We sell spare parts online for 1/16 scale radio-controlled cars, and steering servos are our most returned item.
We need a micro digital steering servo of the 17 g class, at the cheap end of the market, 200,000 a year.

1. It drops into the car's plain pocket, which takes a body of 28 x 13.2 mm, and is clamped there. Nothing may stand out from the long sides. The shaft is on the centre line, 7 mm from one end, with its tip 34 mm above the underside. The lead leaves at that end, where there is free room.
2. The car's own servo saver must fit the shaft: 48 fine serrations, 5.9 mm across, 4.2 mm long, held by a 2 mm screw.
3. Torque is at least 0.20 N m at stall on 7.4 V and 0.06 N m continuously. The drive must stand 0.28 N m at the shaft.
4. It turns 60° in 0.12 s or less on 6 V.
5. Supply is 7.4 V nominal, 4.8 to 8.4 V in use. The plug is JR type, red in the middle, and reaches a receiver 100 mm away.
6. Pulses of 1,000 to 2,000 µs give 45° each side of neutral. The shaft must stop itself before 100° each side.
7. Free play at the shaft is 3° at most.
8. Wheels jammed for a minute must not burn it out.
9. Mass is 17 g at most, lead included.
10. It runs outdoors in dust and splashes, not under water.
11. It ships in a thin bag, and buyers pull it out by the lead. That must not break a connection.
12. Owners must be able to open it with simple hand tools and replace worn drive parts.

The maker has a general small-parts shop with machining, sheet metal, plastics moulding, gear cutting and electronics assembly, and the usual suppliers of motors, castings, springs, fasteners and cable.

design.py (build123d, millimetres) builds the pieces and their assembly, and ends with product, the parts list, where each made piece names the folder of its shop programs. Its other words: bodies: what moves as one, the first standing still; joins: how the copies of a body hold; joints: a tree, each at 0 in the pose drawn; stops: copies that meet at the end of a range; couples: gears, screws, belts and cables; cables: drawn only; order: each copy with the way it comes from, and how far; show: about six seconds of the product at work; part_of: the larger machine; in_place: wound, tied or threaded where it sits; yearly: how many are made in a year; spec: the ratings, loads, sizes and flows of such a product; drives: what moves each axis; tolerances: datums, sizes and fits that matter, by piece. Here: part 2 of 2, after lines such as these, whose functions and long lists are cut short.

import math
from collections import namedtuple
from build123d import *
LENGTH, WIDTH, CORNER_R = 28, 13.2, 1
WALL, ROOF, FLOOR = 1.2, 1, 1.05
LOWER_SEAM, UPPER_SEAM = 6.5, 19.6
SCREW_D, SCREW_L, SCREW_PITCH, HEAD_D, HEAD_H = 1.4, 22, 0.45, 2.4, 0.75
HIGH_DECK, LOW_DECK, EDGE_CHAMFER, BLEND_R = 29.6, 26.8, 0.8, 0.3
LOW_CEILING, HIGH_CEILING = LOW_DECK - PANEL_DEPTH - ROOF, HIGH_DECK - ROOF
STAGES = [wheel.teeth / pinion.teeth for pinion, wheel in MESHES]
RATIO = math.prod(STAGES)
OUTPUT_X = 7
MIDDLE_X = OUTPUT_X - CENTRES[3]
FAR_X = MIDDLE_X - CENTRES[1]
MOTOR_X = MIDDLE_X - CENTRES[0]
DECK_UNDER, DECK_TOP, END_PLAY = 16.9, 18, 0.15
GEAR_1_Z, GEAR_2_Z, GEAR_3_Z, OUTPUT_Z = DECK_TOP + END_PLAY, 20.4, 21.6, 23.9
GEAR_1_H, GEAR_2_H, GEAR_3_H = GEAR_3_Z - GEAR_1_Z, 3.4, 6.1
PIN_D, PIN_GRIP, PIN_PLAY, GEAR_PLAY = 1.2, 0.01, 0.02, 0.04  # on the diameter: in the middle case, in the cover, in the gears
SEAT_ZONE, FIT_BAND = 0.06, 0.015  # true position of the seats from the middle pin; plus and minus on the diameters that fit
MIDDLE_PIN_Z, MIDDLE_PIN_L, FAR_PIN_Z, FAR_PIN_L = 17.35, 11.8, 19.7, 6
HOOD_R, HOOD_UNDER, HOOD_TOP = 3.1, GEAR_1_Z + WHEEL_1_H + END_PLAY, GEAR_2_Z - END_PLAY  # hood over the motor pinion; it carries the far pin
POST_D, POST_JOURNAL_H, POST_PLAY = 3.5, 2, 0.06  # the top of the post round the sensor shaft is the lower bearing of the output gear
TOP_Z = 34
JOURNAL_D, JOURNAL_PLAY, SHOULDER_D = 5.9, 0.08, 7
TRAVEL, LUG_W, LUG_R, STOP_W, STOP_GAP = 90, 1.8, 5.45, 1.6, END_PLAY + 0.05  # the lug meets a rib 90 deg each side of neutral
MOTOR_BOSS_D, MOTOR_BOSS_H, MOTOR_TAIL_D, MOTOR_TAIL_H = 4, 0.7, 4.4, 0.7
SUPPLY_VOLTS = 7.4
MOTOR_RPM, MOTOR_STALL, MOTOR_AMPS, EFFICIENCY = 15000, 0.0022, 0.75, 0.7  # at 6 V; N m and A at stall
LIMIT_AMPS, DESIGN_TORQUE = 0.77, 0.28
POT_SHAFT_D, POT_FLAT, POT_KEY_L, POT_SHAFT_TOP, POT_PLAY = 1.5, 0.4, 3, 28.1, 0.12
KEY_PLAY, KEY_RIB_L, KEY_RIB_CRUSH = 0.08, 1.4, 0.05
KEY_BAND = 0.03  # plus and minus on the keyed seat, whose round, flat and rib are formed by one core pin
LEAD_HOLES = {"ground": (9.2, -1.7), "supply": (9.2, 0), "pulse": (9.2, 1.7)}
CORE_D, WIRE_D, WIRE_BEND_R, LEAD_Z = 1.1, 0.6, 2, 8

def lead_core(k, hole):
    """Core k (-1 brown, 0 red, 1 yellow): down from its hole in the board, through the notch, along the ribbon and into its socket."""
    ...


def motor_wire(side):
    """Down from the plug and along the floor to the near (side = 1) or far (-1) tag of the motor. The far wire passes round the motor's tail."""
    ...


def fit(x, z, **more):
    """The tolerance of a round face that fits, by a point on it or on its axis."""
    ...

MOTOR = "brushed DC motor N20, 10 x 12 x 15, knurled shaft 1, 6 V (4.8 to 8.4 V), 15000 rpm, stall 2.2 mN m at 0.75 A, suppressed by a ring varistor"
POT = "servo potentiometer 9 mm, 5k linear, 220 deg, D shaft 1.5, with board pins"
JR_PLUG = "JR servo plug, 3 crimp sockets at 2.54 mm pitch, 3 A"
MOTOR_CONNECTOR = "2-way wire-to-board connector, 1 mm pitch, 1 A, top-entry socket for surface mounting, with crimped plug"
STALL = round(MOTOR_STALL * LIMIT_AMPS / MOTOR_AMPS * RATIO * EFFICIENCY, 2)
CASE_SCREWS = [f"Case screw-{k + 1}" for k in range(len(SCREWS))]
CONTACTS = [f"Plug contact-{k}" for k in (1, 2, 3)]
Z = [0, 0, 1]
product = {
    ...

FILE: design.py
    "pieces": {
        "Gear cover": {"folder": "gear_cover", "material": "ABS", "finish": "black plastic"},
        "Middle case": {"folder": "middle_case", "material": "ABS", "finish": "black plastic"},
        "Bottom cover": {"folder": "bottom_cover", "material": "ABS", "finish": "black plastic"},
        "Output gear": {"folder": "output_gear", "material": "PA6-GF30", "finish": "#dfe2cc plastic"},
        "Third gear": {"folder": "third_gear", "material": "PA6-GF30", "finish": "#ecece2 plastic"},
        "Second gear": {"folder": "second_gear", "material": "PA6-GF30", "finish": "#ecece2 plastic"},
        "First gear": {"folder": "first_gear", "material": "PA6-GF30", "finish": "#ecece2 plastic"},
        "Motor pinion": {"folder": "motor_pinion", "material": "brass C360", "finish": "brass"},
        "Control board": {"folder": "control_board", "material": "FR4", "finish": "green plastic"},
        "Middle pin": {"bought": f"hardened and ground steel pin {PIN_D} x {MIDDLE_PIN_L}", "material": "bearing steel 100Cr6", "finish": "steel", "grams": 0.1},
        "Far pin": {"bought": f"hardened and ground steel pin {PIN_D} x {FAR_PIN_L}", "material": "bearing steel 100Cr6", "finish": "steel", "grams": 0.05},
        "Motor": {"bought": MOTOR, "material": "steel", "finish": "zinc steel", "grams": 3.9},
        "Motor rotor": {"bought": MOTOR, "material": "steel", "finish": "steel", "grams": 1.5},
        "Potentiometer": {"bought": POT, "material": "PBT-GF30", "finish": "#2b4f9e plastic", "grams": 0.8},
        "Potentiometer shaft": {"bought": POT, "material": "steel", "finish": "steel", "grams": 0.2},
        "Case screw": {"bought": f"thread-forming pan head screw for plastics {SCREW_D} x {SCREW_L}, cross recess, black", "material": "steel", "finish": "blackened steel", "grams": 0.25,
                       "threads": [{"male": True, "d": SCREW_D, "pitch": -SCREW_PITCH, "from": [0, 0, 0], "to": [0, 0, -SCREW_L]}]},
        "Cable seal": {"bought": "white RTV silicone sealant, dispensed", "material": "silicone", "finish": "#f1f0ea rubber", "grams": 0.04},
        "Plug housing": {"bought": JR_PLUG, "material": "PBT-GF30", "finish": "black plastic", "grams": 0.25},
        "Plug contact": {"bought": JR_PLUG, "material": "phosphor bronze", "finish": "brass", "grams": 0.07},
        "Motor socket": {"bought": MOTOR_CONNECTOR, "material": "PBT-GF30", "finish": "#ecece2 plastic", "grams": 0.04},
        "Motor plug": {"bought": MOTOR_CONNECTOR, "material": "PBT-GF30", "finish": "#ecece2 plastic", "grams": 0.04},
    },
    "bodies": {
        "case": ["Middle case-1"],
        "output": ["Output gear-1", "Potentiometer shaft-1"],  # the flat drives the shaft; post and cover hold the gear along its axis
        "third gear": ["Third gear-1"],
        "second gear": ["Second gear-1"],
        "first gear": ["First gear-1"],
        "rotor": ["Motor rotor-1", "Motor pinion-1"],
    },
    "joins": [
        # The press keeps the pins upright for assembly; in use each is trapped between two blind seats.
        ["Middle pin-1", "Middle case-1", "press"],
        ["Far pin-1", "Middle case-1", "press"],
        ["Motor pinion-1", "Motor rotor-1", "press"],
        ["Motor-1", "Middle case-1", "press"],  # crush ribs grip it, and the floor of the bottom cover backs it
        ["Motor socket-1", "Control board-1", "solder"],
        ["Motor plug-1", "Motor socket-1", "press"],
        ["Potentiometer-1", "Control board-1", "solder"],
        ["Potentiometer-1", "Middle case-1", "glue"],
        ["Cable seal-1", "Middle case-1", "glue"],  # the sealant is its own adhesive: it cures on the case and round the cores
    ],
    "joints": [
        {"name": "output", "type": "hinge", "on": "case", "moves": "output", "at": [OUTPUT_X, 0, HIGH_DECK], "axis": Z, "range": [-TRAVEL, TRAVEL]},
        {"name": "third gear", "type": "hinge", "on": "case", "moves": "third gear", "at": [MIDDLE_X, 0, GEAR_3_Z], "axis": Z},
        {"name": "second gear", "type": "hinge", "on": "case", "moves": "second gear", "at": [FAR_X, 0, GEAR_2_Z], "axis": Z},
        {"name": "first gear", "type": "hinge", "on": "case", "moves": "first gear", "at": [MIDDLE_X, 0, GEAR_1_Z], "axis": Z},
        {"name": "rotor", "type": "hinge", "on": "case", "moves": "rotor", "at": [MOTOR_X, 0, DECK_UNDER], "axis": Z},
    ],
    "stops": [{"joint": "output", "at": end, "between": ["Output gear-1", "Gear cover-1"]} for end in (-TRAVEL, TRAVEL)],
    "couples": [
        {"follows": "third gear", "drive": "output", "ratio": -STAGES[3], "between": ["Third gear-1", "Output gear-1"]},
        {"follows": "second gear", "drive": "third gear", "ratio": -STAGES[2], "between": ["Second gear-1", "Third gear-1"]},
        {"follows": "first gear", "drive": "second gear", "ratio": -STAGES[1], "between": ["First gear-1", "Second gear-1"]},
        {"follows": "rotor", "drive": "first gear", "ratio": -STAGES[0], "between": ["Motor pinion-1", "First gear-1"]},
    ],
    # 0.23 N m at the board's current limit, and a third of it running; 60 deg take 0.10 s at 6 V and 0.08 s at 7.4 V
    "drives": [{"joint": "output", "by": ["Motor-1", "Motor rotor-1"], "rated": round(STALL / 3, 2), "peak": STALL, "speed": round(MOTOR_RPM * 6 / RATIO, -1), "brake": False}],
    #        +3V3, 8 mA, from the regulator U2, for the controller U1 and the potentiometer.
    # Motor: bridge Q1 to Q4, by the two red wires from J2. It drives, coasts or brakes; Q5 and Q6 leave no command that shorts the supply.
    # Stall: U1 reads the shunt R6 and chops the current at 0.77 A; after 1 s it folds back to 0.25 A (0.5 W, the rated torque) until the motor has cooled.
    # Potentiometer: RV1, soldered into the board, between +3V3 and ground, with its wiper on the converter of U1.
    # Command: 1000 to 2000 us pulses on the yellow core, through the input filter to U1. Cutting the supply stops the servo.
    # Travel: U1 aims no further than 80 deg each side, whatever the pulse, which keeps the lug off its stops.
    "cables": [
        # The first three are the cores of one flat ribbon, which is split before the plug
        {"d": CORE_D, "finish": "#6b3a2e plastic", "through": lead_core(-1, LEAD_HOLES["ground"])},
        {"d": CORE_D, "finish": "#d3261c plastic", "through": lead_core(0, LEAD_HOLES["supply"])},
        {"d": CORE_D, "finish": "#f0ab1c plastic", "through": lead_core(1, LEAD_HOLES["pulse"])},
        {"d": WIRE_D, "finish": "red plastic", "through": motor_wire(1)},
        {"d": WIRE_D, "finish": "red plastic", "through": motor_wire(-1)},
    ],
    "order": [
        {"put": ["Middle case-1"]},
        {"put": ["Middle pin-1", "Far pin-1"], "from": Z, "travel": 10},
        {"group": "motor", "steps": [{"put": ["Motor-1", "Motor rotor-1"]}, {"put": ["Motor pinion-1"], "from": Z, "travel": 5}]},
        {"put": ["@motor"], "from": [0, 0, -1], "travel": 20},
        # The lead, with its plug on
        {"group": "electronics", "steps": [{"put": ["Control board-1"]}, {"put": ["Motor socket-1"], "from": [0, 0, -1], "travel": 6},
                                           {"put": ["Potentiometer-1", "Potentiometer shaft-1"], "from": Z, "travel": 5}]},
        {"put": ["@electronics"], "from": [0, 0, -1], "travel": 28},
        {"put": ["Plug housing-1", *CONTACTS], "from": Z, "travel": 10},
        {"put": ["Motor plug-1"], "from": [0, 0, -1], "travel": 8},  # on the wires that the motor brings with it
        {"put": ["Bottom cover-1"], "from": [0, 0, -1], "travel": 12},
        {"put": ["First gear-1"], "from": Z, "travel": 15},
        {"put": ["Second gear-1"], "from": Z, "travel": 15},
        {"put": ["Third gear-1"], "from": Z, "travel": 15},
        {"put": ["Output gear-1"], "from": Z, "travel": 15},
        {"put": ["Gear cover-1"], "from": Z, "travel": 18},
        {"put": CASE_SCREWS, "from": [0, 0, -1], "travel": 25},
        {"put": ["Cable seal-1"], "in_place": "poured"},  # dispensed from a nozzle
    ],
    "show": [
        {"move": {"output": 45}, "seconds": 0.7},
        {"move": {"output": -45}, "seconds": 1},
        {"move": {"output": 0}, "seconds": 0.7},
        {"move": {"output": TRAVEL - 10}, "seconds": 1},
        {"move": {"output": 10 - TRAVEL}, "seconds": 1.6},
        {"move": {"output": 0}, "seconds": 1},
    ],
    "spec": {"size": [None, None, TOP_Z], "grams": 14, "volts": SUPPLY_VOLTS,
             "loads": [{"joint": "output", "newton_metres": DESIGN_TORQUE}]},
    # The moulds are trimmed until shaft bore, pin seats and motor seat lie true; ground core pins hold the sizes that fit
    "tolerances": {
        "Middle case": {"datums": [[-LENGTH / 2 + WALL / 2, 0, UPPER_SEAM], [MIDDLE_X, 0, DECK_TOP]],
                        "features": [fit(MIDDLE_X, DECK_TOP), fit(FAR_X, HOOD_TOP, position=SEAT_ZONE), fit(MOTOR_X, DECK_UNDER + MOTOR_BOSS_H / 2, position=SEAT_ZONE),
                                     fit(OUTPUT_X + POST_D / 2, OUTPUT_Z + POST_JOURNAL_H / 2, position=SEAT_ZONE)]},
        "Gear cover": {"datums": [[-LENGTH / 2 + WALL / 2, 0, UPPER_SEAM], [MIDDLE_X, 0, HIGH_CEILING]],
                       "features": [fit(MIDDLE_X, HIGH_CEILING), fit(FAR_X, LOW_CEILING - ROOF / 2, position=SEAT_ZONE), fit(OUTPUT_X, HIGH_CEILING + ROOF / 2, position=SEAT_ZONE)]},
        **{name: {"features": [fit(0, height / 2)]} for name, height in (("First gear", GEAR_1_H), ("Second gear", GEAR_2_H), ("Third gear", GEAR_3_H))},
        "Output gear": {"features": [fit(0, POST_JOURNAL_H / 2), fit(JOURNAL_D / 2, HIGH_CEILING + ROOF / 2 - OUTPUT_Z),
                                     fit(0, POT_SHAFT_TOP - KEY_RIB_L - OUTPUT_Z, size=[-KEY_BAND, KEY_BAND])]},
    },
}
